**Background**

An integrator supplies steelwork shops with welding stations and fits each one to a customer's hall. Its customers weld end plates, stiffeners and stubs to structural beams by hand and turn the beams with a crane. They need an arc welding robot with a positioner that turns the work. About 50 a year will be built.

**Goals**

- Weld all sides of a beam over its full length in one clamping.
- Turn 1,000 kg of work with its centre of gravity 100 mm off the turning axis, swinging within a radius of 700 mm. Half a turn takes 6 s at most.
- Take the first customer's beams: 3,196 ±5 mm over their end plates, which are 640 mm wide, 220 mm high and 10 to 30 mm thick. Later customers have work up to 4 m long.
- Move the torch from one end of the work to the other in 5 s.
- Carry 12 kg at the tool mount.
- Weld with 500 A at 60% duty, with 1.2 mm wire from D300 spools (EN ISO 544).
- Follow seams that lie up to 5 mm off the drawing to within 1 mm.

**Constraints**

- One operator loads the work with an overhead crane, so the space above it stays clear.
- The equipment stands on 7.0 x 3.2 m of floor, the arm's swing not counted.
- Station and rated work together weigh no more than 8.5 t.
- Supply: 400 V three-phase, 30 kW, fused at 50 A.
- The hall reaches 40 °C, with spatter and grinding dust.
- EN ISO 10218 and EN 60204-1 apply. The site's own guard switches must join the stop circuit.

**Design reasoning**

**Reaching both ends of the beam**

I size the arm first. Its waist offset, lower arm and forearm give 150 + 760 + √(1,082² + 200²) = 2,010 mm to the wrist centre. The arm stands 1,290 mm from the turning axis, so that work and carriage pass each other. Fixed at mid-length, it would reach √(2,010² − 1,290²) = 1,541 mm to each side, and half of today's beam is already 1,598 mm. An overhead gantry would cover the length but block the crane. So the arm rides on a floor track behind the work.

The track is 5 m long, with about 2.8 m of travel between its limit switches. At the far end of a 4 m beam the wrist centre is 754 mm along from the arm and 1,290 mm across, or 1,494 mm away. A 430 mm riser lifts the shoulder to 1,375 mm, 230 mm above the turning axis. It also puts the arm's base above the lid of the power source, which stands 410 mm high in front of it.

Two size 35 rails, 800 mm apart, carry six blocks. A 2 kW motor drives a 90 mm pinion through 15:1. That gives 9.6 × 15 / 0.045 = 3.2 kN before losses and 0.9 m/s.

**Turning a tonne**

The work needs 1,000 × 9.81 × 0.1 = 981 N·m. Held at one end only, a 3.2 m beam would load that bearing with about 10 kN × 1.6 m = 16 kN·m. I use a headstock and a tailstock, which take 5 kN each. One drive is enough, and a second would have to be kept in step through the beam.

A 2 kW motor, a 100:1 gearbox and an 18-tooth pinion in a 72-tooth slewing ring make 400:1. The motor could give 3,840 N·m before losses, but gearbox and pinion key limit the drive to 1,600 N·m rated and 2,300 N·m peak. The motor's 12 N·m brake has to hold only 981 / 400 = 2.5 N·m.

The axis lies 870 mm above the bed. The nearest obstacle is the stop button on the cabinet door, 809 mm from the axis.

**Loading with one pair of hands**

Each faceplate has two ledges 110 mm below the axis, half the height of the end plates, so the crane sets the beam down at the right height. Four slotted clamps per end grip the end plate by 15 mm and slide back 22 mm to clear it. At 20 kN each and a friction of 0.15 they hold 12 kN, against 5 kN of weight and 981 / 0.31 = 3.2 kN from the drive. At its peak the drive adds 2,300 / 0.31 = 7.4 kN instead, 12.4 kN in all, so the clamps alone could slip. Each end plate is therefore also held by the ledges below, a bar above and a stop at each side. Bar and stops have 4 mm slots, so that they can be pushed up to the plate. Upside down at the drive's peak, one end of the bar takes 2.5 + 2.3 / 0.6 = 6.3 kN, and at a quarter turn a side stop takes 5 kN. The M16 screw at each of these places, drawn up with 160 N·m to about 50 kN, holds 7.5 kN by friction. The stops of one side stay on, and the beam is set down against them. The bars and the other stops go on after the crane has let go, which lengthens loading.

The tailstock's 75 mm spindle draws back 25 mm for loading or runs out 10 mm. Its feed screw has ±3 mm of end play, so the beam can grow as it heats. With the work's weight on the ledges' front edges and the spindle run out, this sees 5,000 × 247 / 41,400 = 30 MPa in bending.

**A bed for other lengths**

Separate pedestals would need realigning on the hall floor for every new length. A common 6 m bed with three T-slots guides both housings by tenons in the middle slot. It leaves 1,235 mm behind the tailstock, and 4 m work needs 804 mm. Filling the bed with concrete would damp it, but 1.5 m³ adds 3.6 t and breaks the mass limit. It stays a hollow weldment with a 25 mm top.

**Six arm axes**

J1 to J3 have cycloidal reducers with their motors on the axis.

- J1 turns about a vertical axis, so weight gives it no torque. It delivers 780 N·m rated and 2,300 N·m peak.
- J2 gives 8.3 × 161 × 0.85 = 1,136 N·m. Stretched out with 12 kg it needs about 1,110 N·m, an estimate from link masses.
- J3 is limited by its reducer to 412 N·m. The payload alone takes 12 × 9.81 × 1.2 = 141 N·m, and the forearm brings it near the rating.
- J4, J5 and J6 give 33, 32 and 18 N·m from 200 W motors. The torch set loads J5 with about 13 N·m.

A torch cable outside the arm would catch on stiffeners. The 26 mm cable therefore runs through 50 mm bores in J4 and the tool flange. The J5 and J6 motors lie crosswise in the forearm's fork and drive by belts down its two prongs.

**Running into the stops**

J1 to J3 meet polyurethane buffers 2° outside their ranges. Squeezed to half its height, a large one pushes with 94 kN. At J2's 0.2 m lever that sends 19 kN·m into the riser. Base and lower arm are therefore ductile iron, and the turning head is the stronger GJS-600. From the elbow outward the castings are A356 aluminium, because their weight hangs on J2. J1 turns a full circle, so its stop is a swinging dog.

**Welding current and leads**

500 A must not pass through the slewing bearing. A copper stub on the faceplate turns under two sprung shoes, each 40 x 32 mm: 500 / 25.6 = 20 A/cm². Power source and cabinet ride on the carriage, which keeps the arm's leads short. Mains, gas and the leads to the floor go through a drag chain. The arm's harness folds round the base pedestal and climbs the lower arm in two conduits. A camera beside the torch looks at the seam 50 mm ahead of the arc.

**Making fifty a year**

Sand casting suits the arm's links at this volume, and dies would not pay. It asks for 1.5° of draft, cores that can be supported, and 3 mm of stock on machined faces. The aluminium castings are heat-treated to T6 before machining, because their strength counts on it. Bed, housings and track are cut from S235 plate and section and welded. Their fitting faces carry 3 to 5 mm of stock and are milled after stress relief. Gears and bearing holders are turned, and sheet-metal covers and brackets are laser-cut. Motors, reducers, bearings, rails, welding set and electrical units are bought.

**Assembly and service**

The bed comes first, and housings, tables and ledges go onto it. The track frame follows, with rails, saddle, drive and deck. Base and head are joined on the bench. Lower arm, elbow and forearm follow, the wrist being built into the fork beforehand. Welding equipment, cabinet and cables come last. Hatches open both housings, each arm joint has grease ports, and J1 to J5 are zeroed with gauge pins.

**Check against the brief**

- Full length, all sides: to be tested. A shelf 200 mm deep across the whole width would cover the beam's underside for 180 mm behind each end plate. The ledges lie only under the end plates' outer ends and leave 270 − 200 = 70 mm beside the beam for the 24 mm nozzle. They are 70 mm deep, since with the spindle drawn back, even a short beam's thickest end plates land within 25 + 5 + 30 = 60 mm of the clamping faces. The wrist centre gets there (1,494 of 2,010 mm, ±180° of turn), and torch angles at each seam are to be tested.
- 1,000 kg at 100 mm: met, 981 of 1,600 N·m for the drive and 6.3 of 7.5 kN for the screws of bars and stops.
- Swing of 700 mm: met, 809 mm, with the arm lifted clear.
- Half turn in 6 s: met, about 4.8 s at 40°/s.
- Beam lengths: met, 25 mm back and 10 mm out, and up to 4 m by moving the tailstock. The end plates fit between stops 640 mm apart and between ledges and bar 220 mm apart. At 30 mm thickness the clamps' screws keep 90 − 75 = 15 mm of thread.
- End to end in 5 s: met, about 3.3 s for 2.8 m.
- 12 kg: to be tested. J2 has only about 2% in hand when stretched out, so it can't work there continuously without a larger motor. The loads on J2 and J3 must be summed from the finished links' masses. J5's 32 N·m hold 12 kg only within 270 mm of its axis, which is 170 mm from the tool mount. The buyer must be asked how far out the load's centre lies.
- 500 A at 60%: the current is met by the ratings of source, torch and shoes. The duty is to be tested, above all on the air-cooled torch, which must give way to a water-cooled one if it overheats. The 95 mm² leads heat as if by a steady 500 × √0.6 = 387 A, and their rating in the bundle at 40 °C is still to be checked. D300 spools fit.
- Seam within 1 mm: to be tested. Gear play of 0.1 mm alone moves work at 700 mm radius by 0.4 mm. The errors of camera, arm and torch have to be added to that.
- Crane and one operator: met. Nothing fixed stands over the work, and J1 can turn the arm away from it. The crank needs about 70 N, an estimate.
- Floor: met, 6.2 x 2.8 m of 7.0 x 3.2 m.
- Mass: met by estimate, 6.7 t with a 350 kg beam and 7.35 t with 1,000 kg, of 8.5 t.
- Supply: met. While welding, 24 kVA for the power source, 4 for the arm and 0.5 for the 24 V units draw 41 of 50 A, and 28.5 kVA stay within 30 kW. Track and positioner are rated at 4 kW together, but run fast only with the arc off.
- 40 °C: to be tested. The fan's 100 m³/h carry off 400 W with a 12 K rise, so the cabinet reaches 52 °C. The units' heat and permitted temperatures must be checked against this, and a cooling unit fitted if they don't allow it.
- Spatter and dust: to be tested. Covers lie over the track's rails, but the rack beside them is open. Two brushes under the saddle therefore sweep its teeth on both sides of the pinion.
- Standards: to be tested. Two contactors in series and a two-channel circuit with the site's guard switches are provided. The risk assessment and the circuit's performance level are still to be worked out.
- Volume: feasible, not costed.

Three more weak spots stay open. Bed and track frame need a long gantry mill after welding, and a shop that has one must be found. J2 would meet the power source at 141°, inside its 155° range, so its limit in the controller must be set to 135°. Its buffer, at 157°, comes too late. The torch cable has only about 5 mm to spare at J5's far end, so its length and its bend there must be tried with the real cable before release.

design.py (build123d, millimetres) builds the pieces and their assembly, and ends with product, the parts list, where each made piece names the folder of its shop programs. Its other words: bodies: what moves as one, the first standing still; joins: how the copies of a body hold; joints: a tree, each at 0 in the pose drawn; stops: copies that meet at the end of a range; couples: gears, screws, belts and cables; followers: pushed along until they touch; cables: drawn only; order: each copy with the way it comes from, and how far; show: about six seconds of the product at work; stands: false if it is held, hung or bolted down; mounted: what a wall, door or bench holds; pushed: stays until it is moved on; carries: the load of its use; yearly: how many are made in a year; spec: the ratings, loads, sizes and flows of such a product; turn: leaves its place by turning; drives: what moves each axis; tools: tool points with their payload. Part 1 of 6:

FILE: design.py
"""Rail-mounted arc welding robot with a headstock and tailstock positioner."""

import math
from bisect import bisect
from collections import defaultdict, namedtuple
from functools import cache
from itertools import accumulate

from build123d import *


Metric = namedtuple("Metric", "pitch hole head sink key")
Screws = namedtuple("Screws", "points m length grip")  # grip: from the joint face to the underside of the head
Bent = namedtuple("Bent", "plane line thickness radius width")  # line: the middle of the sheet, seen along its bends
Gear = namedtuple("Gear", "module teeth width backlash")
Key = namedtuple("Key", "shaft width rise")  # DIN 6885; rise: the keyway's depth in the hub
Feather = namedtuple("Feather", "width length floor")  # a loose key; floor: its keyway's, from the axis
Frame = namedtuple("Frame", "square flange pilot pcd hole key shoulder tip end_screw brake encoder")
Cycloid = namedtuple("Cycloid", "od flange spigot depth carrier face motor ratio case_screws output_screws")
Gearbox = namedtuple("Gearbox", "square pilot length shoulder pinion ratio screws")
Lug = namedtuple("Lug", "hole palm thickness barrel length")
Collar = namedtuple("Collar", "bore outer width m screw")  # DIN 705, with the size and length of its set screw
Bumper = namedtuple("Bumper", "d high m stud")  # a buffer, with the size and length of its stud
Diamond = namedtuple("Diamond", "d high shank deep interference play land")  # a locating pin that takes up d x play / (2 x land) in the distance to its round mate
Drive = namedtuple("Drive", "pitch small large teeth depth")  # a toothed belt and its two pulleys


def ring(pcd, count, start=0):
    return [(pcd / 2 * math.cos(a), pcd / 2 * math.sin(a)) for a in (math.radians(start + 360 * k / count) for k in range(count))]


def grid(xs, ys):
    return [(x, y) for x in xs for y in ys]


def swung(circles, angle):
    """Points or circles, turned about the origin."""
    cos, sin = math.cos(math.radians(angle)), math.sin(math.radians(angle))
    return [(x * cos - y * sin, x * sin + y * cos, *r) for x, y, *r in circles]


def spaced(pitch, count, middle=0):
    return [middle + pitch * (k - (count - 1) / 2) for k in range(count)]


def oblong(x0, x1, y0, y1, r=0):
    return [(x0 + r, y0 + r, r), (x1 - r, y0 + r, r), (x1 - r, y1 - r, r), (x0 + r, y1 - r, r)]


def facing(way, x=0, y=0, z=0):
    """The plane through a point that looks along an axis. Its own x is X, or Y where it looks along X."""
    normal = [(-1 if way[0] == "-" else 1) * (way[1] == axis) for axis in "XYZ"]
    return Plane((x, y, z), (0, 1, 0) if way[1] == "X" else (1, 0, 0), tuple(normal))


def level(z):
    return facing("+Z", z=z)


def side(y):
    return facing("-Y", y=y)


def across(x):
    return facing("+X", x=x)


METRIC = {3: Metric(0.5, 3.4, 5.5, 6.2, 2.5), 4: Metric(0.7, 4.5, 7, 7.8, 3), 5: Metric(0.8, 5.5, 8.5, 9.5, 4), 6: Metric(1, 6.6, 10, 11, 5),
          8: Metric(1.25, 9, 13, 14.5, 6), 10: Metric(1.5, 11, 16, 17.5, 8), 12: Metric(1.75, 13.5, 18, 19.5, 10), 16: Metric(2, 18, 24, 26, 14),
          20: Metric(2.5, 22, 30, 33, 17), 24: Metric(3, 26, 36, 40, 19)}
DRAFT = math.tan(math.radians(1.5))
STOCK = 3  # left on castings for machining
# Stock on the fitting faces of the bed, the track frame and the smaller weldments. It comes off once they are welded and stress-relieved.
BED_STOCK, TRACK_STOCK, WELD_STOCK = 5, 4, 3
# Plate and sheet too large to tumble is dressed by hand before welding and painting: dross off, all cut edges broken 0.2 to 0.5. The breaks are left off
LEAD_IN = 0.5
SLIP = 0.04  # comes off a pilot or shaft that is pushed home by hand
PRESS = 0.01  # interference of a bearing ring that is pressed home
WARM_PRESS = 0.02  # the same for a 52 ring in aluminium, which stays tight when 40 K warmer
CLAMP_ROOM = 0.3  # left under a cap that clamps a bearing ring, so that its screws load the ring
SHIM, NIP = 0.5, 0.02  # a shim's nominal thickness; what one that clamps a ring is picked over its measured gap
BOND = 0.03  # play of a round seat that retaining compound holds
RUN = 0.1  # between parts that move on each other, and on a milled pilot

J2_OUT, J2_UP, LOWER_ARM, J4_UP, FOREARM, FLANGE_OUT = 150, 505, 760, 200, 1082, 100
POSE = {"J1": -4, "J2": 1, "J3": -18.5, "J4": 14, "J5": -68, "J6": 0}
LIMITS = {"J1": (-180, 180), "J2": (-105, 155), "J3": (-86, 160), "J4": (-150, 150), "J5": (-135, 90), "J6": (-210, 210)}
TURN_RANGE = [-180, 180]
RAISED = {"J2": -30, "J3": 25}  # the torch is lifted off the work before that turns, or the carriage runs past a housing
STOCK_X, TURN_UP = 1710, 870  # the housings' front faces from the middle; the turning axis above the bed
TRACK_X, TRACK_Y, CARRIAGE_X = 800, 1280, 15
ARM_AT = (-547, 10)  # on the deck

# ---------------------------------------------------------------- Motors, reducers and bearings
# The motors have the usual 130 and 60 flanges, with the short shafts that robot makers order.
LARGE = Frame(130, 12, 110, 145, 9, Key(22, 6, 2.8), 8, 40, 6, 32, 28)
SMALL = Frame(60, 6, 50, 70, 4.5, Key(12, 4, 1.8), 12, 24.5, 4, 28, 20)
MOTORS = {"J1": (LARGE, 88), "J2": (LARGE, 104), "J3": (LARGE, 62), "Wrist": (SMALL, 54), "External": (LARGE, 150)}  # frame, stator length
RV125 = Cycloid(221, 26, 186, 28, 160, 50, 52, 161, Screws(ring(204, 12, 15), 10, 45, 26), Screws(ring(120, 12, 15), 10, 40, 22))
RV42 = Cycloid(159, 22, 128, 22, 108, 43, 44, 164, Screws(ring(144, 12, 0), 6, 35, 22), Screws(ring(84, 9, 10), 8, 35, 20))
CYCLOIDS = {unit.od: unit for unit in (RV125, RV42)}
INPUT_GEAR_D, INPUT_SCREW = 36, Screws([(0, 0)], 6, 30, 20)
PILOT = 4  # depth of the recess that centres a reducer's carrier
LARGE_SCREWS = Screws(ring(LARGE.pcd, 4, 45), 8, 25, LARGE.flange)
SMALL_SCREWS = Screws(ring(SMALL.pcd, 4, 45), 4, 14, SMALL.flange)
PLATE_SCREWS = SMALL_SCREWS._replace(length=10)
WHEEL_W = 13  # width of what sits on a small motor's shaft
PLAIN_WASHER, WASHER, END_SCREW = (8.4, 16, 1.6), (4.3, 16, 1), Screws([(0, 0)], 4, 8, 1.5)
PINION_KEY, PINION_WASHER, PINION_SCREW = Key(40, 12, 3.3), (10.5, 50, 3), Screws([(0, 0)], 10, 25, 3.5)
THIN_BEARING, BEARING_6902, BEARING_695, FLANGE_BEARING = (40, 52, 7), (15, 28, 7), (5, 13, 4), (90, 106, 8)
BEARING_7002, BEARING_7901 = (15, 32, 9), (12, 24, 6)
FRONT_SEAL, REAR_SEAL, J4_SEAL, J5_SEAL, J6_SEAL = (100, 110, 5), (64, 74, 6), (55, 70, 8), (15, 21, 3), (15, 24, 7)
GREASE_PORT, WRIST_PORT = Screws([(0, 0)], 10, 10, 0), Screws([(0, 0)], 6, 6, 0)  # each axis has two: one to fill, one to vent
CORD, GROOVE, FACE_RING = 2, (2.7, 1.6), 58  # O-rings, squeezed by a fifth: cord, the groove's width and depth, the circle on a carrier's face
RING_LEAD, RING_ANGLE = 1.5, 30  # the cone by which an O-ring enters its bore: depth, and angle to the axis

# ---------------------------------------------------------------- End stops and zero holes
# J1 to J3 meet solid polyurethane buffers 2 degrees outside their ranges. Squeezed to half its height, the large one takes 1250 J at 94 kN and the small one
# 460 J at 48 kN. Stretched out at full speed, with their rotors, J1 brings 1070 J, J2 900 J and J3 280 J
OVERRUN, LARGE_BUFFER, SMALL_BUFFER = 2, Bumper(63, 63, 12, 16), Bumper(45, 45, 10, 15)
# J1 turns a full circle, so a lug on the head's back carries a swinging dog along before that meets its buffer.
# The lug's upright flank pushes the dog's round head level, and still overlaps it by 35 when the buffer is at half its height
J1_LUG, J1_LUG_ROOT, J1_LUG_HIGH = [(-240, 0, 17), (-188, 0, 29)], [(-152, 56, 24), (-178, 22, 24), (-178, -22, 24), (-152, -56, 24)], 80
DOG = [(0, 0, 25), (25, 143, -12), (0, 175, 28), (-25, 143, -12)]  # hub, neck, head, neck
DOG_X, DOG_UP, DOG_T, DOG_PLAY, DOG_SWING, DOG_REACH, DOG_PIN = 234, 34, 50, 0.5, 20, 110, (20, 100)
# The base's bracket: a back wall, two horns that carry the buffers, and two low cheeks that carry the dog's pin
DOG_WALL, DOG_FRONT, DOG_HALF, DOG_HIGH, DOG_CHEEK = 190, 282, 153, 152, 64
DOG_WELL, DOG_PAD = 58, 35  # between the cheeks as cast; half the width of their milled pads
DOG_SET_SCREW = Screws([(270, 0)], 6, 20, 0)  # from below, so that the pin can't walk out
# J2 and J3 are stopped by pads on the lower arm's flanks: x, y, z of each, for the low and the high end of the range
J2_PADS, J3_PADS = [(-90, -150, 200), (97, -150, 158)], [(79, -96, 600), (-87, -96, 678)]
J2_LUG, J2_LUG_HIGH = [oblong(x, 140, -220, -85, 10) for x in (-45, 34)], 161  # its step for the low end, its ridge for the high end
RIM_FLAT = swung(oblong(190, 240, -90, 90, 5), -40)  # on the head's rim, where the lower arm passes as it squeezes the high end's buffer
J3_LUG, J3_LUG_OUT = [(108, 95, 6), (128, 95, 6), (144, 98, -10), (190, 113, 6), (190, 172, 6), (88, 172, 6), (88, 150, 6)], 122
J3_SEAT_CUT = (47, 52, 8)  # each buffer's seat is milled on the lug's side: length, depth, the cutter's radius
# At an axis's zero a gauge pin passes through a reamed hole in one link into a blind one in the next.
ZERO_D, WRIST_ZERO_D, ZERO_DEEP = 6, 4, 5
J1_ZERO, J2_ZERO, J3_ZERO, J4_ZERO, J5_ZERO, ZERO_LUG = (-184, 62), (0, 143), (0, -114), ring(106, 1, 45)[0], (49, 0), 10
RIM_HOLE, J2_ZERO_LUG = 32, (-106, 22)  # depth of the hole in the head's rim; outer face and thickness of its lug for J2

# ---------------------------------------------------------------- Arm base
BASE_SQUARE, BASE_FOOT, BASE_TOP, BASE_D, BASE_WALL = 375, 25, 165, 364, 10
BASE_SCREWS = Screws(grid(spaced(335, 2), spaced(335, 2)), 16, 50, 23)  # the base face of this class of arm: four 18 mm holes at 335
BASE_DOWELS, BASE_DIAMOND = [(-125, 167.5), (125, -167.5)], Diamond(12, 16, 14, 20, 0.025, SLIP, 2)  # 12 H7, for a round and a diamond pin
HEAD_UNDER = 168
PEDESTAL_D, PEDESTAL_ROOM, PEDESTAL_TOP = 176, (146, 93), HEAD_UNDER - RV125.face + PILOT
# J1's grease enters by a nipple with a taper thread, behind the connector plate, and rises through the carrier's seat and the reducer to the vent in the head
J1_INLET, J1_FEED_D = facing("-X", -PEDESTAL_D / 2 - 1, 0, 105), 7
BOX_BACK, BOX_HALF, BOX_TOP, BOX_WALL = -250, 96, 148, 16  # connector box
CONNECTOR_SCREWS = Screws(grid((-87, 87), (20, 75, 130)), 5, 12, 4)
SOCKET_AT, SOCKET_WINDOW = [(-52, 78), (52, 78)], oblong(-17.5, 17.5, -41, 41, 3)  # cut-out and holes of connector size 16B
SOCKET_SCREWS = Screws(grid(spaced(32, 2), spaced(103, 2)), 4, 8, 4.5)
# The dress pack enters the connector box by a bush: each lead's diameter and place in it
DRESS = {"welding": (18, -8, 0), "feeder": (12, 4, 12), "gas": (10, 3, -12), "camera": (14, 10, 0)}
DRESS_AT, DRESS_D = (-200, BOX_HALF + 3, 54), 40
BOARD_SIZE, BOARD_UP, BOARD_PLUG, STANDOFF, BOARD_SCREWS = (56, 84, 1.6), 78, 35, 10, Screws(grid((-23, 23), (-37, 37)), 3, 6, 1.6)
CELL_PEGS, CELL_PEG_D = [(x + way * 6, way * 23.25) for x in (-17, 17) for way in (-1, 1)], 2.64  # two AA holders, Keystone 2460

# ---------------------------------------------------------------- Turning head
HEAD_DECK, HEAD_WALL, HEAD_FACE, J2_SEAT, WELL_D = 265, 22, -108, -64, 180
HEAD_DRUM = [(0, HEAD_UNDER), (410, HEAD_UNDER), (409, 178), (404, 181), (364, 188), (358, 193), (356, 250), (351, 260), (336, HEAD_DECK), (0, HEAD_DECK)]
HEAD_ROOM = [(226, HEAD_UNDER), (332, HEAD_UNDER), (332, 240), (312, 250), (226, 250), (208, 241), (208, 212), (226, 200)]  # the harness turns in it
HEAD_BARREL = [(0, 12), (216, 12), (246, 22), (258, 40), (258, 102), (250, -HEAD_FACE), (0, -HEAD_FACE)]
HEAD_PADS, HEAD_PAD_D = ring(224, 6, 30)[:3], 28  # flats for the vises, on the barrel's motor side
# The upright, by height: z, rear, front, right, left, fullness left and right, widest line
HEAD_ROWS = [(254, -122, 160, -103, 138, 2.1, 3, -12), (290, -112, 192, -105, 130, 2.1, 3.6, -22), (345, -84, 228, -106, 100, 2.3, 4.5, -36),
             (420, -36, 262, -106, 48, 2.6, 6, -50), (505, 12, 283, -106, 14, 3, 6, -55), (560, 34, 270, -105, 2, 3.5, 6, -55),
             (600, 66, 236, -103, -6, 4, 6, -55), (622, 112, 188, -100, -16, 4, 6, -55)]
HEAD_LOFT = Plane((0, 0, 0), (0, 0, 1), (0, 1, 0))
HEAD_SCOOP, HEAD_RIB = [(J2_OUT, J2_UP, 100), (-200, 560, 100), (-200, 230, 30), (50, 260, 40)], (32, -84)
HARNESS_HOLE, CONDUIT_D = [(-134, -32, 25), (-118, -74, DRESS_D / 2)], 21  # for the conduits and the dress pack
J1_VENT, J2_PORT = ring(154, 1, 225), [(0, -80)]

# ---------------------------------------------------------------- Lower arm
# By height above J2: z, outer side, inner side, half width
ARM_ROWS = [(z, y0, y1, -w, w, 4.5, 4.5, 0) for z, y0, y1, w in [
    (0, -174, -114, 114), (60, -178, -114, 111), (150, -190, -114, 92), (270, -197, -114, 78), (420, -190, -104, 72),
    (560, -162, -76, 72), (650, -136, -57, 79), (710, -119, -51, 86), (760, -112, -50, 88)]]
ARM_LOFT, ARM_WALL = Plane((0, 0, 0), (0, 0, 1), (-1, 0, 0)), 10
J3_SEAT = -7
# Hubs: height, reducer, inner face, outer face, diameter, pocket
ARM_HUBS = [(0, RV125, J2_SEAT - RV125.face + PILOT, -182, 244, 168), (LOWER_ARM, RV42, J3_SEAT - RV42.face + PILOT, -118, 190, 130)]
CORE_HOLES, CORE_HOLE_D = [(0, 310), (0, 470)], 56
ARM_ZEROS = [(J2_ZERO[1], -115.5), (LOWER_ARM + J3_ZERO[1], -60)]  # spot faces: z, y
GUIDE_AT, GUIDE_BOSS, GUIDE_SIZE = (-204, 300), 64, (84, 36, 24)
GUIDE_WAYS, GUIDE_WAY_D, GUIDE_SCREWS = (-26, 26), 22, Screws(grid((-7, 7), [0]), 6, 45, GUIDE_SIZE[1])

# ---------------------------------------------------------------- Elbow housing and J4
ELBOW_RIGHT, ELBOW_LEFT, ELBOW_REAR, ELBOW_FRONT, ELBOW_WALL = -44, 60, 90, 316, 11
ELBOW_WEB = [(0, 0, 102), (268, 166, 36), (140, 190, 36), (54, 142, -44)]
ELBOW_ROOM = [(110, 26, 14), (190, 86, 14), (190, 150, 14), (122, 150, 14)]
J4_PINION, J4_WHEEL, J4_RATIO = Gear(1.5, 28, WHEEL_W, 0.1), Gear(1.5, 72, WHEEL_W, 0.1), 30
J4_OFFSET = -J4_PINION.module * (J4_PINION.teeth + J4_WHEEL.teeth) / 2
ELBOW_BARREL, BULGE_FRONT = [(0, J4_UP, 78), (J4_OFFSET, J4_UP, 57)], 268
ELBOW_LUGS = (135, 215, 290)
J3_PORT = facing("-X", -99, 23)
J4_PORTS = [facing("+Y", 229, ELBOW_BARREL[0][2], J4_UP), facing("-Y", 229, J4_OFFSET - ELBOW_BARREL[1][2], J4_UP)]
J4_WALL, J4_CHAMBER, J4_SEAT, PASSAGE = (206, 216), 242, 302, 50
J4_LAND = [(0, J4_UP, 40), (J4_OFFSET, J4_UP, 40)]  # milled into the cast wall, for the motor's flange and the seal
J4_MOTOR_RING, J4_RING_SEAT, J4_PILOT_LEAD, J4_CASE_RING = (51, 1.5), (54, 1.2), 0.3, -20  # the motor's O-ring and its recess; the place of the reducer's
J4_BODY, J4_FLANGE, J4_OUTPUT, J4_INPUT = 116, 140, 20, (56, 76)  # the hollow reducer
J4_CASE_SCREWS, J4_WHEEL_SCREWS = Screws(ring(128, 8, 22.5), 5, 20, 8), Screws(ring(66, 6), 3, 16, 9)
REAR_SCREWS = Screws([(x, way * y) for x, y in ((66, 30), (-45, 62.5), (-119.5, 26)) for way in (-1, 1)], 5, 16, 6)
REAR_HOLE = (-62, J4_UP, 50.5)
TORCH_GROMMET, GLAND = (36, REAR_HOLE[2], 55), (50, 54, 30, 12)  # the gland: thread, diameter, length, length of thread

# ---------------------------------------------------------------- Forearm
FORK_REAR, FORK_HALF, FORK_FLOOR, FORK_GAP, COVER_HIGH, COVER_WALL = -424, 100, 84, (-245, 76), 19, 4
TUBE_LENGTH = FOREARM + FORK_REAR - J4_SEAT - J4_OUTPUT
TUBE_D, TUBE_BORE, TUBE_PILOT, TUBE_SCREWS = 92, 76, (82, 3), Screws(ring(105, 8, 22.5), 5, 20, 10)
TUBE_NECK, TUBE_RIB = [(TUBE_D + 3, 14), (TUBE_D, 18)], [(0, 20), (4, 20), (22, 44)]
TUBE_FLUTE = [(0, 0, 7), (8, 0, 3.5)]  # cored under each rib, so that this freezes with the wall
TUBE_FLUTE_RUN = [(50, 22), (68, 44)]  # the diameter on which it lies, by height
TUBE_DOWEL = swung([J4_ZERO], -90)
FORK_SIDE = [(0, 0, 57), (-185, -138, 250), (-394, 90, 22), (-394, 18, 22), (-215, -305, -294)]
FORK_NECK = [(0, FORK_REAR), (124, FORK_REAR), (132, -416), (132, -360), (112, -320), (70, -238), (0, -238)]
BELT_ROOM = [(0, 0, 43), (-250, 69, 30), (-390, 88, 11), (-390, 20, 11), (-200, -203, -208)]
COVER_SCREWS = Screws([(46, -13), (-8, -48), (-95, 82), (-150, -8), (-230, 104), (-300, 1), (-406, 54)], 4, 20, 12)
WRIST_MOTOR_UP, MOTOR_ROOM = 54, oblong(-398, -256, 21, 87, 6)
FORK_HOLLOW, FORK_HOLLOW_HALF = oblong(-406, -256, 7, 101, 12), 70
NECK_HOLLOW = [(0, -406), (104, -406), (114, -401), (114, -362), (94, -322), (60, -256), (0, -256)]
J5_BELT, J6_BELT, BELT_W = Drive(5, 20, 30, 144, 2.1), Drive(3, 30, 50, 284, 1.2), 9
MOTOR_PLATE, TENSION_SCREWS, TENSION_SLOT = oblong(-33, 33, -44, 44, 8), Screws(grid((-12, 12), (-38.5, 38.5)), 4, 12, 4), 4
PULL_HOLES = grid([-26], (-36, 36))  # a spring balance hooks in here to set the belt's tension
J5_BOSS, J5_RATIO = (84, 44), 50
J5_SEAT = [(70, 9.5), (56, 31 + CLAMP_ROOM), (THIN_BEARING[1] - WARM_PRESS, 38), (48, 41)]  # from the belt room's floor
J6_SEAT = (46, 9)  # smaller than the right-hand seats, so that it is bored through them in the same holding
J5_CAP_SCREWS, J5_HUB_SCREWS = Screws(ring(62, 16, 11.25), 3, 25, 16), Screws(ring(24, 8), 5, 30, 19)
SPLINE_W, CUP_LENGTH, CUP_D = 7.5, 27, 50.8
# Turned pieces, as (diameter, z)
# The hub seats on its end face alone, its shoulder clear of the wrist; its spigot holds the wave generator's second bearing.
J5_HUB = [(10.5, 0), (35, 0), (36 - SLIP, 0.5), (36 - SLIP, 3 + CLAMP_ROOM), (39, 3 + CLAMP_ROOM), (40 + PRESS, 3 + CLAMP_ROOM + LEAD_IN), (40 + PRESS, 14), (44, 14), (44, 16),
          (16 - SLIP, 16), (16 - SLIP, 18), (15, 18.5), (13.6, 18.5), (13 - PRESS, 18.2), (13 - PRESS, 14.5), (10.5, 14.5)]
# The right-hand bearing locates the wrist both ways: spacer and sleeve clamp its two rings, each through a picked shim.
# A third shim, between the J6 holder and the left-hand bearing, preloads the two bearings against each other and so takes out their own play
J5_SPACER = [(40 + RUN, 0), (44, 0), (44, 4 - SHIM), (40 + RUN, 4 - SHIM)]
J5_SLEEVE = [(49, SHIM), (55, SHIM), (56 - RUN, SHIM + 0.5), (56 - RUN, 21.5), (53, 21.5), (53, 2.5), (49, 2.5)]
J5_INNER_SHIM, J5_OUTER_SHIM = (40 + RUN, 44, SHIM + NIP), (49, 56 - RUN, SHIM + NIP)
J5_CAP = [(34, 0), (69, 0), (70 - SLIP, 0.5), (70 - SLIP, 13), (69, 13.5), (21.6, 13.5), (21, 13.2), (21, 10.5), (24, 10.5), (24, 10), (28 + BOND, 10), (28 + BOND, 3), (34, 2)]
J5_CAP_T, J5_PORTS = max(z for _, z in J5_CAP), WRIST_PORT._replace(points=ring(43, 2))
J6_SEAL_AT = 15  # the seal's back; it lies between the holder's two bearings, its lip toward the gears
J6_HOLDER = [(29, 0), (39, 0), (40, 0.5), (40, 7 + SHIM), (44, 7 + SHIM), (44, 9), (45, 9), (J6_SEAT[0] - SLIP, 9.5), (J6_SEAT[0] - SLIP, 17), (76, 17), (76, 23),
             (40, 23), (40, 29), (29, 29), (28 - PRESS, 28.5), (28 - PRESS, 22), (24, 22), (24, 20), (20, 20), (20, J6_SEAL_AT), (J6_SEAL[1], J6_SEAL_AT),
             (J6_SEAL[1], 7.8), (J6_SEAL[1] + 0.6, 7), (28 - PRESS, 7), (28 - PRESS, 0.5)]
J6_HOLDER_SCREWS, J6_HOLDER_Y = Screws(ring(65, 6, 30), 4, 14, 6), 67
CROSS_GEAR, HYPOID_WHEEL, HYPOID_RATIO = Gear(1, 36, 8, 0.08), Gear(1, 56, 8.5, 0.08), 18
CROSS_SHAFT = [(0, 0), (38, 0), (38, 8), (18, 8), (18, 10), (15, 10), (15, 37.5), (13.6, 39), (12 - SLIP, 39), (12 - SLIP, 51), (11, 51.5), (0, 51.5)]
PULLEY_FEATHER, HYPOID_FEATHER, CROSS_KEY_AT = Feather(4, 10, 3.5), Feather(4, 8, 3.5), 45.2

# ---------------------------------------------------------------- Wrist
HYPOID_X = CROSS_GEAR.module * (CROSS_GEAR.teeth + HYPOID_WHEEL.teeth) / 2
HYPOID_OFFSET = 20  # of the pinion below J6; cheeks, gear room and cover are swung about J5 to give it
HYPOID_TURN = math.degrees(math.asin(HYPOID_OFFSET / HYPOID_X))
HYPOID_AT, = swung([(HYPOID_X, 0)], HYPOID_TURN)
WRIST_RIGHT, WRIST_LEFT, WRIST_GAP, WRIST_BACK, WRIST_FRONT = -42, 65.5, 26, 24, 88
WRIST_CHEEK = [(0, 0, 41), (HYPOID_X, 0, 41)]
WRIST_NOSE = [(0, WRIST_BACK), (88, WRIST_BACK), (112, 34), (126, 50), (128, 60), (128, WRIST_FRONT), (0, WRIST_FRONT)]
WRIST_SEAT, WRIST_THROAT = [(FLANGE_BEARING[1] + BOND, 10), (100, 22), (89, 42), (REAR_SEAL[1], 61)], (66, 65)
GEAR_WINDOW, GEAR_GASKET = [(0, 0, 22), (HYPOID_X, 0, 30.5)], 0.5  # the cover lies on oil-proof gasket card
GEAR_ROOM, GEAR_FLOOR, HYPOID_SEAT = swung(GEAR_WINDOW, HYPOID_TURN), 56, [(BEARING_7002[1], 10), (16, 27)]
# Angular contact bearings on both sides of the wheel carry the pinion: at 50 N m, 2.3 and 1.1 kN against static ratings of 3.4 and 1.9.
# One shim sets the pinion's depth, one the bearings' preload, and one the ring gear's backlash
PINION_SHIM, WHEEL_SHIM, PRELOAD_SHIM = (26, 32 - RUN, SHIM), (12 + RUN, 16, SHIM), (19, 24 - RUN, SHIM)
PRELOAD_SEAT, J6_PORTS = [(BEARING_7901[1], 6)], [facing("+Z", 58, 0, 64), facing("-Z", 58, 0, -64)]
GEAR_COVER_T, GEAR_COVER_SEAT = 8, [(THIN_BEARING[1] - WARM_PRESS, 7), (48, 9)]
GEAR_COVER_SCREWS, GEAR_COVER_DOWELS = Screws([(x, way * y) for x, y in ((-23, 23), (22, 33), (63, 30)) for way in (-1, 1)], 3, 12, 4.5), [(33, -33), (8, 33)]
SMALL_DIAMOND = Diamond(4, 5, 5, 6, 0.018, 0.02, 0.8)  # the second of the cover's two pins, and those beside the forearm tube's pilots
# The tool flange: 50 bore, 62 h6 spigot 5 deep, eight M4 on 56 and a 4 H7 pin hole, as on hollow wrists of this class
# Its journal is shorter than the bearing and the retainer stands clear of the nose, so that ring gear and retainer clamp the two rings
FLANGE_BACK = -22  # the bearing's rear face
FLANGE = [(51, -74), (62, -74), (64, -72), (64, FLANGE_BACK + CLAMP_ROOM), (89, FLANGE_BACK + CLAMP_ROOM), (90 + PRESS, FLANGE_BACK + CLAMP_ROOM + LEAD_IN),
          (90 + PRESS, -14), (96, -14), (96, -12), (100, -12), (100, -6), (98, -5), (62, -5), (62, -0.3), (61.4, 0), (PASSAGE, 0), (PASSAGE, -73.5)]
TOOL_SCREWS, TOOL_PIN, RING_GEAR_SCREWS = Screws(ring(56, 8, 22.5), 4, 12, 6), [(28, 0)], Screws(ring(78, 6), 4, 20, 12)
RETAINER = [(102, 0), (105, 0), (106 - SLIP, 0.5), (106 - SLIP, 2 + CLAMP_ROOM), (128, 2 + CLAMP_ROOM), (128, 8.5), (127, 9), (111, 9), (110, 8.5), (110, 3.5), (102, 3.5)]
RETAINER_SCREWS = Screws(ring(119, 8, 22.5), 3, 10, 3.5)

# ---------------------------------------------------------------- Welding equipment on the arm
ADAPTER = [(63, -4), (83, -4), (84, -3.5), (84, 92), (82, 93), (69, 93), (68, 92.5), (68, 6), (46, 6), (46, 0), (62 + SLIP, 0), (62 + SLIP, -3.5)]
ADAPTER_END, SENSOR_SCREWS, SENSOR_LENGTH = 93, Screws(ring(76, 4, 45), 4, 14, 6), 82
NECK_D, NECK_LENGTH, NECK_BEND, NECK_RADIUS, NECK_TIP = 20, 385, 48, 110, 150
CLAMP_AT, CLAMP_SIZE, CLAMP_GAP, CAMERA_T = 130, (56, 16, 30), 0.5, 6
CLAMP_SCREWS, CAMERA_SCREWS = Screws(grid([0], (-17, 17)), 6, 35, CLAMP_GAP + CLAMP_SIZE[1] + CAMERA_T), Screws(grid([0], (-15, 15)), 5, 16, CAMERA_T)
CAMERA_SIZE = (80, 50, 110)
CAMERA_TURN, CAMERA_YAW = 65, 12  # it stands 90 beside the neck's bend, and looks past that at the seam 50 ahead of the arc
CAMERA_BRACKET = Bent(level(-28), grid((110, 160), [CAMERA_T / 2 - CLAMP_SCREWS.grip]) + [(185, -181), (255, -141)], CAMERA_T, 9, 56)
FEEDER_SHELF, FEEDER_BOX, FEEDER_KNOBS = 128, (-140, 50, -34, 112, 142), [(-20, 0), (-20, 84)]
FEEDER_BRACKET = Bent(side(60), [(81.5, 168), (81.5, FEEDER_SHELF - 2.5), (-165, FEEDER_SHELF - 2.5)], 5, 6, 96)
BRACKET_SCREWS, FEEDER_SCREWS = Screws(grid((-20, 20), [156]), 6, 12, 5), Screws(grid((-152, 62), (-22, 46)), 5, 10, 5)
SPOOL_AT, SPOOL_D, SPOOL_W, SPOOL_BORE, WIRE_D = (-130, 262, 465), 300, 100, 52, 250  # a D300 spool to EN ISO 544
SPOOL_SEAT, SPOOL_COLLAR, SPOOL_PIN, SPOOL_NUT_T = 50, 10, ring(89, 1, 30), 18  # the hub and its drive pin, to the same standard
SPOOL_BRACKET = Bent(across(SPOOL_AT[0] - 35), [(0, HEAD_DECK + 5), (SPOOL_AT[1] - 5, HEAD_DECK + 5), (SPOOL_AT[1] - 5, 680), (365, 680), (430, 625)], 10, 12, 70)
SPOOL_BRACKET_SCREWS, SPINDLE_SCREWS = Screws(grid((-142, -118), (18, 58)), 8, 20, 10), Screws(grid([0], (-14, 14)), 8, 25, 10)
# The liner butts on the floor of a socket at each end, where a collet grips it; the fitting at the spool keeps the live wire off the bracket
LINER_D, LINER_SOCKET, WIRE_WAY = 8, 20, 2.5
LINER_FITTING = (16, 22, 28, 20)  # thread, diameter, height, length of thread
# The torch cable bows between the prongs, which gives it the length for all of J5: where it starts to rise, its crest, and where it enters the wrist
TORCH_BOW, TORCH_ENTRY = [(-285, 0, 0), (-95, 0, 55)], (WRIST_BACK, 0, 8)

# ---------------------------------------------------------------- Bed
BED_X, BED_LENGTH, BED_HALF, BED_TOP, BED_PLATE, BED_WEB = 600, 6000, 650, 275, 30 - BED_STOCK, 12
SLOTS, SLOT_W, SLOT_CHANNEL = (-420, 0, 420), 22, (50, 23, 5)  # T-slots 22 to DIN 650: recess 40 x 18, 43 deep
BED_SIDE_Y, BED_PAD = 595, (260, 120, 30)
BED_HIGH = BED_TOP - BED_PLATE - BED_PAD[2]
BED_HOLES, BED_HOLE = spaced(1340, 5, -187), (80, 15, 85)
BED_RIBS = (-2970, -1020, 1960)
BULKHEADS, BED_PADS = spaced(998, 7), spaced(950, 7)
# The top plates are butt-welded over the bulkheads from lengths that one milling program covers, each with four holes to hold it by
PLATE_LENGTH, BED_FIXING = 2000, grid((-750, 750), (-60, 60))
BED_PLATES = spaced(PLATE_LENGTH, BED_LENGTH // PLATE_LENGTH)

# ---------------------------------------------------------------- Positioner; each housing has x = 0 at its front face
HOUSING_LENGTH, HOUSING_HALF, HOUSING_HIGH, HOUSING_CHAMFER = 590, 500, 1185, 92
FOOT_SIZE, FOOT_T, FRONT_T, SIDE_T, BACK_T, SIDE_INSET = (-655, 85, 565), 32 - WELD_STOCK, 25, 20, 12, 15
FOOT_SCREWS = Screws(grid((-624, 48), (SLOTS[0], SLOTS[2])), 20, 70, FOOT_T)
TENONS, TENON = grid((-620, 32), SLOTS[1:2]), (20, 18, 32, 14)  # DIN 6323, in the middle slot: shank, its length, the block's length and height
SIDE_HOLES = [(-177, 1050, 105), (-415, 146, 85)]
SPARE_SCREWS = Screws(grid(spaced(130, 2, -120), spaced(70, 3, 260 - TURN_UP)), 12, 20, 0)  # low on the tailstock's front; they close six fixing holes
BACK_X, BACK_Z = -HOUSING_LENGTH + BACK_T / 2, HOUSING_HIGH - BACK_T / 2
HOUSING_BACK = Bent(side(HOUSING_HALF), [(BACK_X, FOOT_T), (BACK_X, BACK_Z - HOUSING_CHAMFER), (BACK_X + HOUSING_CHAMFER, BACK_Z), (-FRONT_T, BACK_Z)], BACK_T, 20, 2 * HOUSING_HALF)
HATCH, HATCH_LAP, HATCH_SCREWS = oblong(-300, 300, 380, 1000, 40), 30, Screws(grid((-315, 315), (420, 690, 960)), 8, 12, 3)
KEYHOLE, HANDLES, HANDLE_SCREWS = (17, 18), grid((-200, 200), [690]), Screws(grid([0], (-80, 80)), 8, 12, HATCH_SCREWS.grip)
STATION_AT, STATION, STATION_SCREWS = (400, 900), (68, 53), Screws(grid([0], (-42, 42)), 5, 12, 4)  # stop buttons on the housings' backs
BACK_GROMMET, GROMMET = (330, 110), (50, 60, 70)
GUSSET, GUSSET_Y, GUSSET_T, TOE = [(0, 0), (75, 0), (75, 50), (14, 215), (0, 215)], 340, 15, (15, 50)
SEAT_RING, SLEW_OD, SLEW_RACE, SLEW_H, SLEW_STEP = (600, 470, 25 - WELD_STOCK), 560, 467, 44, 8
DATUM_PIN = (8, 24, 5)  # a bearing, rail or rack is pushed against these: diameter, length, what stands out
SLEW_SCREWS, SEAT_PINS = Screws(ring(524, 16, 11.25), 12, 45, 30), ring(SLEW_OD + DATUM_PIN[0], 4, 45)[2:]
SLEW_GEAR, TURN_PINION = Gear(5, 72, SLEW_H, 0.15), Gear(5, 18, 40, 0.15)
PINION_DOWN = SLEW_GEAR.module * (SLEW_GEAR.teeth - TURN_PINION.teeth) / 2
DRIVE_FLANGE, DRIVE_FIXING, FRONT_HOLES = (260, 190, 18), ring(166, 4), (70, 110)
FLANGE_SCREWS = Screws(grid((-108, 108), (-60, 0, 60)), 12, 40, DRIVE_FLANGE[2])
TURN_BOX = Gearbox(160, 130, 200, FRONT_T + DRIVE_FLANGE[2] + SEAT_RING[2] + SLEW_STEP, TURN_PINION, 100, Screws(ring(188, 4, 45), 12, 30, 14))
FACE_D, FACE_T, HUB_D, HUB_T = 900, 30, 350, 18
FACE_RECESS = (SLEW_RACE + RUN, 2)  # centres the faceplate on its bearing or spindle
FACE_BACK = SEAT_RING[2] + SLEW_STEP + SLEW_H - FACE_RECESS[1]
FACE_SCREWS, FACE_FIXING = Screws(ring(410, 10, 18), 16, 40, 12), grid((-340, 340), (-125, 125))
STRIP_Y, STRIP, STRIP_MITRE, STRIP_HOLES = 345, (70, 640, 10), 85, spaced(50, 9)
# Two short shelves carry each end plate by its outer ends, so that the beam's underside stays free
SHELF, SHELF_Y, SHELF_DOWN, SHELF_BACK, SHELF_RIB, SHELF_RIB_Y = (70, 100, 20), 320, 110, (750, 90, 20), [(0, 0), (0, -80), (12, -80), (45, -12), (45, 0)], 295
SHELF_SCREWS = Screws(grid((-STRIP_Y, STRIP_Y), STRIP_HOLES[:2]), 16, 55, SHELF_BACK[2] + STRIP[2])
END_PLATE = (320, 20)
# A bar above each end plate and a stop at each of its sides hold the work where the clamps alone could slip; slots let them be pushed up to it
STOP_BAR, SIDE_STOP, STOP_SLOT = (750, 70, SHELF_BACK[2]), (65, 48, SHELF_BACK[2]), 4
STOP_BAR_UP = SHELF_DOWN + STOP_BAR[1] / 2
STOP_BAR_SCREWS, SIDE_STOP_SCREWS = (SHELF_SCREWS._replace(points=grid((-STRIP_Y, STRIP_Y), [STRIP_HOLES[k]])) for k in (7, 4))
# Slotted clamps with heel screws take end plates of 10 to 30 and slide back clear of them; each toe presses with 20 kN
TOE_CLAMP, TOE_SLIDE, TOE_PLAY, HEEL_SCREW, BALL_WASHER = (-40, 61, 44, 25), 22, 0.5, Screws([(45, 0)], 16, 60, 0), (17, 30, 10)
TOE_SCREWS = Screws(grid((-STRIP_Y, STRIP_Y), STRIP_HOLES[3:6:2]), 16, 90, STRIP[2] + END_PLATE[1] + TOE_CLAMP[3] + BALL_WASHER[2])
STUB_D, STUB_PILOT, STUB_SCREWS = 50, (20, 6), Screws(ring(70, 4, 45), 8, 20, 10)
STUB = [(0, -STUB_PILOT[1]), (STUB_PILOT[0] - 1, -STUB_PILOT[1]), (STUB_PILOT[0] - SLIP, LEAD_IN - STUB_PILOT[1]), (STUB_PILOT[0] - SLIP, 0),
        (88, 0), (88, 10), (STUB_D, 10), (STUB_D, 208), (STUB_D - 6, 215), (0, 215)]
# Two copper-graphite shoes, each pressed with 40 N, share the 500 A at 20 A/cm2
HOLDER, HOLDER_UP = (80, 104, 80), 30
HOLDER_SCREWS = Screws(grid((-28, 28), (15, 50)), 8, 120, HOLDER[1] + PLAIN_WASHER[2])
SHOE, SHOE_X, SHOE_LENGTH, SHOE_SINK, SHOE_SPRING = oblong(-20, 20, -16, 16, 7), (-24, 24), 56, 6, (24, 2, 35)
BAR_SCREWS, SHUNT_HOLE = Screws(grid((-44, 44), (-28, 28)), 6, 25, 12), 11
RETURN_SCREW, SHUNT_SCREWS = Screws([(0, 0)], 10, 16, 5), Screws(grid(SHOE_X, [-22]), 8, 12, 3)
RETURN_LUG, SHUNT_LUG, EARTH_LUG = Lug(10.5, 26, RETURN_SCREW.grip, 19, 60), Lug(8.4, 18, SHUNT_SCREWS.grip, 13, 38), Lug(6.4, 12, 1.2, 7, 24)
# The tail spindle turns in two self-aligning bearings, which are set on the headstock's axis within the play of their bolts, and slides in their PTFE-lined bushes.
# A handwheel draws it back 25 for loading or runs it out 10; the feed screw's end play lets the clamped work grow or shrink by 3
TAIL_D, TAIL_END, TAIL_STROKE, TAIL_FLOAT, TAIL_FLANGE_T, TAIL_WELD = 75, -370, [-25, 10], 3, 32 - WELD_STOCK, 10
TAIL_BUSH = (TAIL_D + SLIP, 80, 60)
TAIL_COLLAR = Collar(TAIL_D, 110, 22, 12, 20)
TAIL_UNIT, TAIL_UNIT_SCREWS = (208, 87), Screws(grid(spaced(165, 2), spaced(165, 2)), 20, 40, 22)  # flange bearing unit UCF216
PILLAR, TAIL_PLATE, FEED_YOKE = (50, 26, 200), (370, 220, 20), (370, 80, 20)
PILLAR_SCREWS = Screws(grid((-150, 150), (-75, 75)), 20, 240, PILLAR[2] + TAIL_PLATE[2])
YOKE_SCREWS = PILLAR_SCREWS._replace(points=[(x, 0) for x, _ in PILLAR_SCREWS.points[::2]])
# The feed screw runs in a bronze nut on the yoke, and pushes and pulls the spindle through a ball bearing, so that the table doesn't turn it.
# Feeding with the rated work on the shelves takes 3.5 kN: 7 N m, or 70 N at the crank
FEED_M, FEED_LENGTH, FEED_THREAD, FEED_NUT, FEED_NUT_SCREWS = 24, 285, 115, (70, 36, 30), Screws(grid((-24, 24), [0]), 8, 35, FEED_YOKE[2])
SWIVEL_BEARING, SWIVEL_CAP, SWIVEL_SCREWS = (20, 47, 20.6), (41, TAIL_D - 1), Screws(grid((-15, 15), (-26, 26)), 6, 20, 8)  # a driver reaches these past the nut
SWIVEL_SEAT, SWIVEL_JOURNAL = SWIVEL_BEARING[2] - CLAMP_ROOM, SWIVEL_BEARING[2] + 2 * TAIL_FLOAT
FEED_WASHER, FEED_END_SCREW = (8.4, 28, 3), Screws([(0, 0)], 8, 20, 3)
HANDWHEEL_D, HANDWHEEL_HUB, CRANK_R, FEED_KEY, FEED_FEATHER = 250, 32, 100, Key(20, 6, 2.8), Feather(6, 25, 6.5)
FEED_TIP, FEED_KEY_AT = FEED_LENGTH + HANDWHEEL_HUB - 0.5, FEED_LENGTH + HANDWHEEL_HUB / 2
FEED_LOCK_SCREWS, LEVER_SEAT, LEVER_STUD = Screws(grid((-26, 26), [-14]), 5, 25, 16), facing("+X", 18, 20, 8), (8, 36)  # the clamp on the tail cover
BEAM_HALF, BEAM_FLANGE, BEAM_T = 200, 220, 14

# ---------------------------------------------------------------- Track, about its own middle
TRACK_LENGTH, TRACK_HALF, COVER_TOP, COVER_T = 5000, 500, 370, 2
GIRDER, GIRDER_UNDER, TIE, TIES = (160, 120, 6), 129, (80, 100, 5), spaced(800, 7)
GIRDER_Y = TRACK_HALF - COVER_T - GIRDER[0] / 2
OUTRIGGER, LEVEL_Y, OUTRIGGER_RIB = (120, 360, 595, 20), 555, [(0, 0), (90, 0), (90, 10), (12, 65), (0, 65)]
OUTRIGGER_RIBS, LEVEL_M = (-44, 44), 20
RAIL_Y, RAIL_SEAT, RAIL, BLOCK = 400, (320, 450, 25 - TRACK_STOCK), (34, 29, 25), (112, 70, 55, 7.5)  # profile rail 35
RAIL_Z = GIRDER_UNDER + GIRDER[1] + RAIL_SEAT[2]
SEAT_JOINTS = (-TRACK_LENGTH / 2, -920, 920, TRACK_LENGTH / 2)  # each seat is butt-welded from three lengths
RAIL_PITCH = 80
RAIL_SCREWS = Screws(grid(spaced(RAIL_PITCH, 61), [0]), 8, 30, 17)
TRACK_PINION, RACK_TEETH, RACK_Y, RACK_SIZE = Gear(3, 30, 30, 0.2), 400, 314, (32, 30)
RACK_SCREWS = Screws(grid(spaced(250, 15), [18]), 8, 35, 21)
RAIL_PINS = grid(spaced(400, 13, RAIL_PITCH / 2), [-(RAIL[0] + DATUM_PIN[0]) / 2]) + grid(spaced(500, 8), [RACK_Y + RACK_SIZE[0] + DATUM_PIN[0] / 2 - RAIL_Y])
TRACK_COVER = Bent(across(0), [(-TRACK_HALF + 1, 205), (-TRACK_HALF + 1, 347), (-477, COVER_TOP - 1), (-351, COVER_TOP - 1), (-351, 353)], COVER_T, 5, TRACK_LENGTH / 2 - 2)
COVER_STARTS = (-TRACK_LENGTH / 2, 2)
TRACK_COVER_SCREWS = Screws(grid(spaced(580, 5, TRACK_COVER.width / 2), [220]), 6, 10, COVER_T)
COVER_SLOT = 2  # the middle hole locates each cover; the others are slots, so much longer than wide
END_STOP, END_STOP_T, BUFFER, BUFFER_M, BUFFER_Z = [(-82, GIRDER_UNDER - 1), (82, GIRDER_UNDER - 1), (82, 347), (59, 370), (-59, 370), (-82, 347)], 20, (63, 63), 10, 334
STRIKER, STRIKER_X = (70, 62, 12), 742  # unbraked, the carriage brings 560 J to two buffers of 300 J
# The limit switches trip 300 before the buffers; the 12 N m brake stops the carriage from full speed within 240, its delay included.
SWITCH_X, SWITCH_Y, SWITCH_SCREWS = 2180, GIRDER[0] / 2 - GIRDER_Y, Screws(grid((-12, 12), [210]), 5, 10, 4)

# ---------------------------------------------------------------- Carriage, about its own middle
DECK_LENGTH, DECK_TOP, DECK_T, SADDLE_HALF, SADDLE_T = 1530, 440, 30, 440, 28 - WELD_STOCK
SADDLE_Z = RAIL_Z + BLOCK[2]
TRACK_RANGE = spaced(TRACK_LENGTH - 2 * (BUFFER[1] + STRIKER_X), 2, TRACK_X - CARRIAGE_X)
BLOCKS = grid((-620, -160, 620), (-RAIL_Y, RAIL_Y))
BLOCK_SCREWS = Screws([(x + u, y + v) for x, y in BLOCKS for u, v in grid((-25, 25), (-25, 25))], 8, 35, SADDLE_T)
SADDLE_WINDOWS = [oblong(-640, -400, -270, 270, 40), oblong(-260, 220, -270, 120, 40), oblong(370, 630, -270, 270, 40)]
BEARERS, BEARER = (-705, -330, 295, 705), (60, 660)
DECK_SCREWS = Screws(grid(BEARERS, (-290, 0, 290)), 12, 40, 16)
DRIVE_AT, DRIVE_PLATE = (35, RACK_Y - TRACK_PINION.module * TRACK_PINION.teeth / 2), (240, 146, 18)
DRIVE_SCREWS, DRIVE_SLOT, DRIVE_WINDOW = Screws(grid((-98, 98), (-45, 45)), 12, 40, DRIVE_PLATE[2]), 5, oblong(-128, 128, -84, 84, 15)
# Brushes under the saddle sweep the rack on both sides of the pinion. Their bristles are drawn only as far as the teeth's tips
BRUSH, BRUSH_TIPS, BRUSH_FIXING = (40, 18, 53), 24, Screws(grid((-12, 12), [0]), 6, 35, SADDLE_T)
BRUSHES = grid(spaced(320, 2, DRIVE_AT[0]), [RACK_Y - TRACK_PINION.module - RUN - BRUSH_TIPS])
BRUSH_SCREWS = BRUSH_FIXING._replace(points=[(x + u, y + v) for x, y in BRUSHES for u, v in BRUSH_FIXING.points])
TRACK_BOX = Gearbox(140, 110, 190, SADDLE_Z + SADDLE_T + DRIVE_PLATE[2] - RAIL_Z - 2 - TRACK_PINION.width, TRACK_PINION, 15, Screws(ring(165, 4, 45), 10, 30, 14))
RISER_HIGH, RISER_TUBE, RISER_FOOT, RISER_TOP = 430, (300, 10), (436, 380, 25), (380, 42)
RISER_SCREWS, RISER_FIXING, RISER_LAND = Screws(grid((-200, 200), (-150, -50, 50, 150)), 16, 50, RISER_FOOT[2]), grid((-36, 0, 36), (-36, 36)), 96
WELDER_AT, WELDER, WELDER_SCREWS = (-482, -330), (500, 270, 410), Screws(grid((-264, 264), (-90, 90)), 8, 20, 4)
CABINET_AT, CABINET, CABINET_T, DOOR_FRAME, SKID = (495, -205), (540, 450, 760), 3, 30, (50, 90, 3)
CABINET_X, CABINET_Y = (CABINET[0] - CABINET_T) / 2, (CABINET[1] - CABINET_T) / 2

CABINET_SHELL = Bent(level(CABINET_T), [(CABINET_X - DOOR_FRAME, -CABINET_Y), (CABINET_X, -CABINET_Y), (CABINET_X, CABINET_Y), (-CABINET_X, CABINET_Y),
                                        (-CABINET_X, -CABINET_Y), (DOOR_FRAME - CABINET_X, -CABINET_Y)], CABINET_T, 3, CABINET[2] - 2 * CABINET_T)
SKID_Y, SKID_LENGTH, SKID_ACCESS = 180, 480, 18
SKID_SCREWS = Screws(grid((-200, 200), (-SKID_Y, SKID_Y)), 8, 20, SKID[2])
DOOR, DOOR_SWING, GASKET, LOCK_AT = oblong(2 - CABINET[0] / 2, CABINET[0] / 2 - 2, 0, CABINET[2], 6), 120, (7, 14, 3), (-215, 420)  # gasket: inset, width, thickness
RATING_PLATE, RATING_PLATE_AT = (130, 100, 0.5), (-180, 335)
HINGE, HINGE_UP = (12, 30, 40, 3), (120, 640)  # barrel, each half's length, the leaves' length and thickness
HINGE_AT = ((CABINET[0] + HINGE[0]) / 2, -(CABINET[1] + HINGE[0]) / 2 - GASKET[2] - CABINET_T)
HINGE_SCREWS = Screws(grid([32], (-23, -8)), 5, 12, HINGE[3])
HINGE_SEATS = [facing("+X", CABINET[0] / 2, HINGE_AT[1], z) for z in HINGE_UP]
LOCK_SQUARE, CAM_SCREW = (8, -18 - RUN, -22), Screws([(0, 0)], 6, 10, 0)  # the square that carries the cam, and its ends
MAIN_SWITCH_AT, STOP_AT, PANEL_HOLE, CABINET_WAY = (-195, 135), (-195, 600), 22.5, oblong(-158, 158, 54, 136, 32)
ISOLATOR, ISOLATOR_Y, ISOLATOR_SCREWS = (70, 80, 90), -110, Screws(grid((-22, 22), [62]), 5, 12, 3)  # the main switch stands on the floor
ROTARY_SCREWS = Screws(grid([0], (-24, 24)), 5, 12, 5)  # of its handle on the door
# The switch's square shaft reaches 12 into the handle's fork. Its cross pin lies behind a wall of the handle's plate, and passes a slot there only at OFF
SWITCH_SQUARE, SWITCH_GRIP, SWITCH_PIN = 6, 12, (3, 15)
COUPLING_D, COUPLING_END = 18, -30  # the fork's diameter, and its end from the door's face
# The gland plate grips each lead in a rubber insert: x, y, diameter
GLANDS = {"mains": (125, 110, 20), "stop line": (-30, 75, 6), "deck earth": (45, 75, 7), "track earth": (55, 95, 7), "headstock earth": (65, 115, 7),
          "track power": (68, 68, 12), "track encoder": (86, 68, 8), "turn power": (108, 80, 12), "turn encoder": (126, 80, 8), "left limit": (-104, 96, 5),
          "right limit": (-116, 100, 5), "arm power": (0, 108, 16), "arm encoders": (25, 108, 16), "welder mains": (-60, 120, 16), "welder control": (-90, 72, 8),
          "camera": (-134, 84, 14), "pendant": (-112, 122, 8)}
GLAND_SCREWS, GLAND_LAP = Screws(grid((-120, 0, 120), (44, 146)), 5, 25, 15), 18
PENDANT, CRADLE_AT, CRADLE_SCREWS = (190, 300, 54), (0, 380), Screws(grid((-60, 60), [0]), 5, 12, 3 + CABINET_T)  # on the operator's side
PANEL, PANEL_T = oblong(-240, 240, 30, 720, 6), 6
PANEL_Y = CABINET[1] / 2 - CABINET_T - PANEL_T
# The fan's 100 m3/h carry 400 W away with a rise of 12 K
VENTS = {"Filter fan": (facing("+X", CABINET[0] / 2, -90, 200), 60), "Outlet filter": (facing("-X", -CABINET[0] / 2, -90, 620), 20)}  # seat, depth
VENT_WINDOW, VENT_SCREWS = 177, Screws(grid((-96, 96), (-96, 96)), 5, 16, 5)
STUD_FLANGE, STUD_LENGTH = 2, 10  # earth studs
# Units on the mounting panel: places, width, height, depth
MODULES = {"Arm amplifier": ([(-75, 560)], 320, 260, 190), "Axis amplifier": ([(125, 560), (200, 560)], 70, 260, 180), "Processor rack": ([(-140, 250)], 190, 200, 170),
           "Power supply": ([(-16, 250)], 50, 130, 120), "Contactor": ([(36, 250), (83, 250)], 45, 110, 110), "Circuit breakers": ([(172, 250)], 126, 90, 80),
           "Braking resistor": ([(145, 365)], 165, 30, 60)}
MODULE_LUG = 5
SCREEN_AT, SCREEN_WAY, ROOF_GROMMET, SCREEN, SCREEN_SCREWS = (35, 130), (35, 30), (8, 18, 21), (390, 245, 55), Screws(grid((-80, 80), [0]), 5, 16, 8)
CHAIN_Y, CHAIN, CHAIN_R, CHAIN_BEND, CHAIN_ENDS = 690, (130, 56), 275, -1030, (-515, 480)
CHAIN_PITCH = math.dist(*ring(2 * CHAIN_R, 18)[:2])
SLEEPER, SLEEPER_ANCHORS = (40, 230, 8), grid([0], (-98, 98))
CHAIN_PIN_HEAD, CHAIN_PLAY, TRAY_T = 2, 4, 3  # the play lies on each side, between the pins' heads and the tray's wall
TRAY_HALF = CHAIN[0] / 2 + CHAIN_PIN_HEAD + CHAIN_PLAY + TRAY_T / 2
TRAY = Bent(facing("+X", -1800, 0, SLEEPER[2]), [(-TRAY_HALF, 115), (-TRAY_HALF, TRAY_T / 2), (TRAY_HALF, TRAY_T / 2), (TRAY_HALF, 115)], TRAY_T, 3, 2400)
CHAIN_LOW = SLEEPER[2] + TRAY.thickness + CHAIN[1] / 2
CHAIN_SHELF = CHAIN_LOW + 2 * CHAIN_R - CHAIN[1] / 2
CHAIN_BRACKET = Bent(across(CHAIN_ENDS[0]), [(400, DECK_TOP + 4), (560, DECK_TOP + 4), (560, CHAIN_SHELF - 4), (760, CHAIN_SHELF - 4)], 8, 12, 80)
CHAIN_BRACKET_SCREWS, CHAIN_SCREWS = Screws(grid((20, 60), (420, 475)), 8, 25, 8), Screws(grid([40], (-48, 48)), 5, 12, 6)
TRAY_SCREWS = CHAIN_SCREWS._replace(length=16, grip=CHAIN_SCREWS.grip + TRAY.thickness)
SLEEPERS = [CHAIN_ENDS[1] + CHAIN_SCREWS.points[0][0] - 740 * k for k in range(4)]


# ---------------------------------------------------------------- Sketches and features that the pieces share

def arcs(circles, inset=0):
    """The corners (start, middle, end, radius) of a band laid anticlockwise round circles (x, y, r). A negative r is a hollow corner."""
    rings = [(Vector(c[0], c[1]), (c[2] if len(c) > 2 else 0) - inset) for c in circles]
    leave = [math.atan2((b - a).Y, (b - a).X) - math.acos((p - q) / (b - a).length) for (a, p), (b, q) in zip(rings, rings[1:] + rings[:1])]
    corners = []
    for k, (centre, r) in enumerate(rings):
        sweep = (leave[k] - leave[k - 1]) % math.tau - (math.tau if r < 0 else 0)
        corners.append((*(centre + Vector(math.cos(leave[k - 1] + sweep * f), math.sin(leave[k - 1] + sweep * f)) * r for f in (0, 0.5, 1)), r))
    return corners


def outline(circles, inset=0):
    corners = arcs(circles, inset)
    edges = []
    for (start, middle, end, r), following in zip(corners, corners[1:] + corners[:1]):
        if r:
            edges.append(Edge.make_three_point_arc(start, middle, end))
        edges.append(Edge.make_line(end, following[0]))
    return Face(Wire(edges))


def slab(circles, plane, thickness, mode=Mode.ADD, inset=0):
    extrude(plane * outline(circles, inset), thickness, dir=plane.z_dir, mode=mode)


def block(x0, x1, y0, y1, z0, z1, r=0, mode=Mode.ADD):
    slab(oblong(x0, x1, y0, y1, r), level(z0), z1 - z0, mode)


def drafted(circles, plane, height, edge=0, inset=0):
    """A body that rises from a parting plane with draft, its far edge rounded."""
    with BuildPart() as rise:
        loft([plane * outline(circles, inset), plane.offset(height) * outline(circles, inset + abs(height) * DRAFT)], ruled=True)
        if edge:
            fillet(rise.faces().sort_by(Axis(plane.origin, plane.z_dir * height))[-1].edges(), edge)
    return rise.part


def turned(profile, plane=Plane.XY, mode=Mode.ADD):
    """Revolves a profile of (diameter, z) about the plane's normal."""
    section = Face(Wire.make_polygon([plane.from_local_coords((d / 2, 0, z)) for d, z in profile]))
    revolve(section, Axis(plane.origin, plane.z_dir), mode=mode)


def rod(d, z0, z1, plane=Plane.XY, points=((0, 0),), mode=Mode.ADD):
    with Locations(*[plane.location * Pos(x, y, (z0 + z1) / 2) for x, y in points]):
        Cylinder(d / 2, abs(z1 - z0), mode=mode)


def boss(plane, d, height, mode=Mode.ADD):
    turned([(0, 0), (d, 0), (d - 2 * height * DRAFT, height), (0, height)], plane, mode)


def drill(plane, points, d, depth):
    rod(d, -depth, 0, plane, points, Mode.SUBTRACT)


def bore(plane, steps):
    """A stepped seat (diameter, depth) below the plane, with a lead-in at each mouth."""
    profile, top = [(0, 0)], 0
    for d, depth in steps:
        profile += [(d + 2 * LEAD_IN, -top), (d, -top - LEAD_IN), (d, -depth)]
        top = depth
    turned(profile + [(0, -top)], plane, Mode.SUBTRACT)


def ring_lead_in(plane, d):
    turned([(0, 0), (d + 2 * RING_LEAD * math.tan(math.radians(RING_ANGLE)), 0), (d, -RING_LEAD), (0, -RING_LEAD)], plane, Mode.SUBTRACT)


def face_off(plane, d, height=2 * STOCK, points=((0, 0),)):
    rod(d, 0, height, plane, points, Mode.SUBTRACT)


def thread_depth(screws):
    return math.ceil(screws.length - screws.grip + 1.5 * METRIC[screws.m].pitch)


def tap(plane, screws, through=0):
    """Tapped holes below the joint face: through a wall of that thickness, or blind with the core hole running on."""
    pitch, depth = METRIC[screws.m].pitch, through or thread_depth(screws)
    drill(plane, screws.points, screws.m, depth)
    if not through:
        drill(plane, screws.points, screws.m - pitch, depth + 2 * pitch)


def clear(plane, screws, sink=0):
    """Clearance holes above the joint face, with counterbores of that depth."""
    size = METRIC[screws.m]
    rod(size.hole, 0, screws.grip, plane, screws.points, Mode.SUBTRACT)
    if sink:
        rod(size.sink, screws.grip, screws.grip + sink, plane, screws.points, Mode.SUBTRACT)


def wrist_port(plane):
    tap(plane, WRIST_PORT)
    drill(plane, WRIST_PORT.points, WRIST_PORT.m - METRIC[WRIST_PORT.m].pitch, 22)
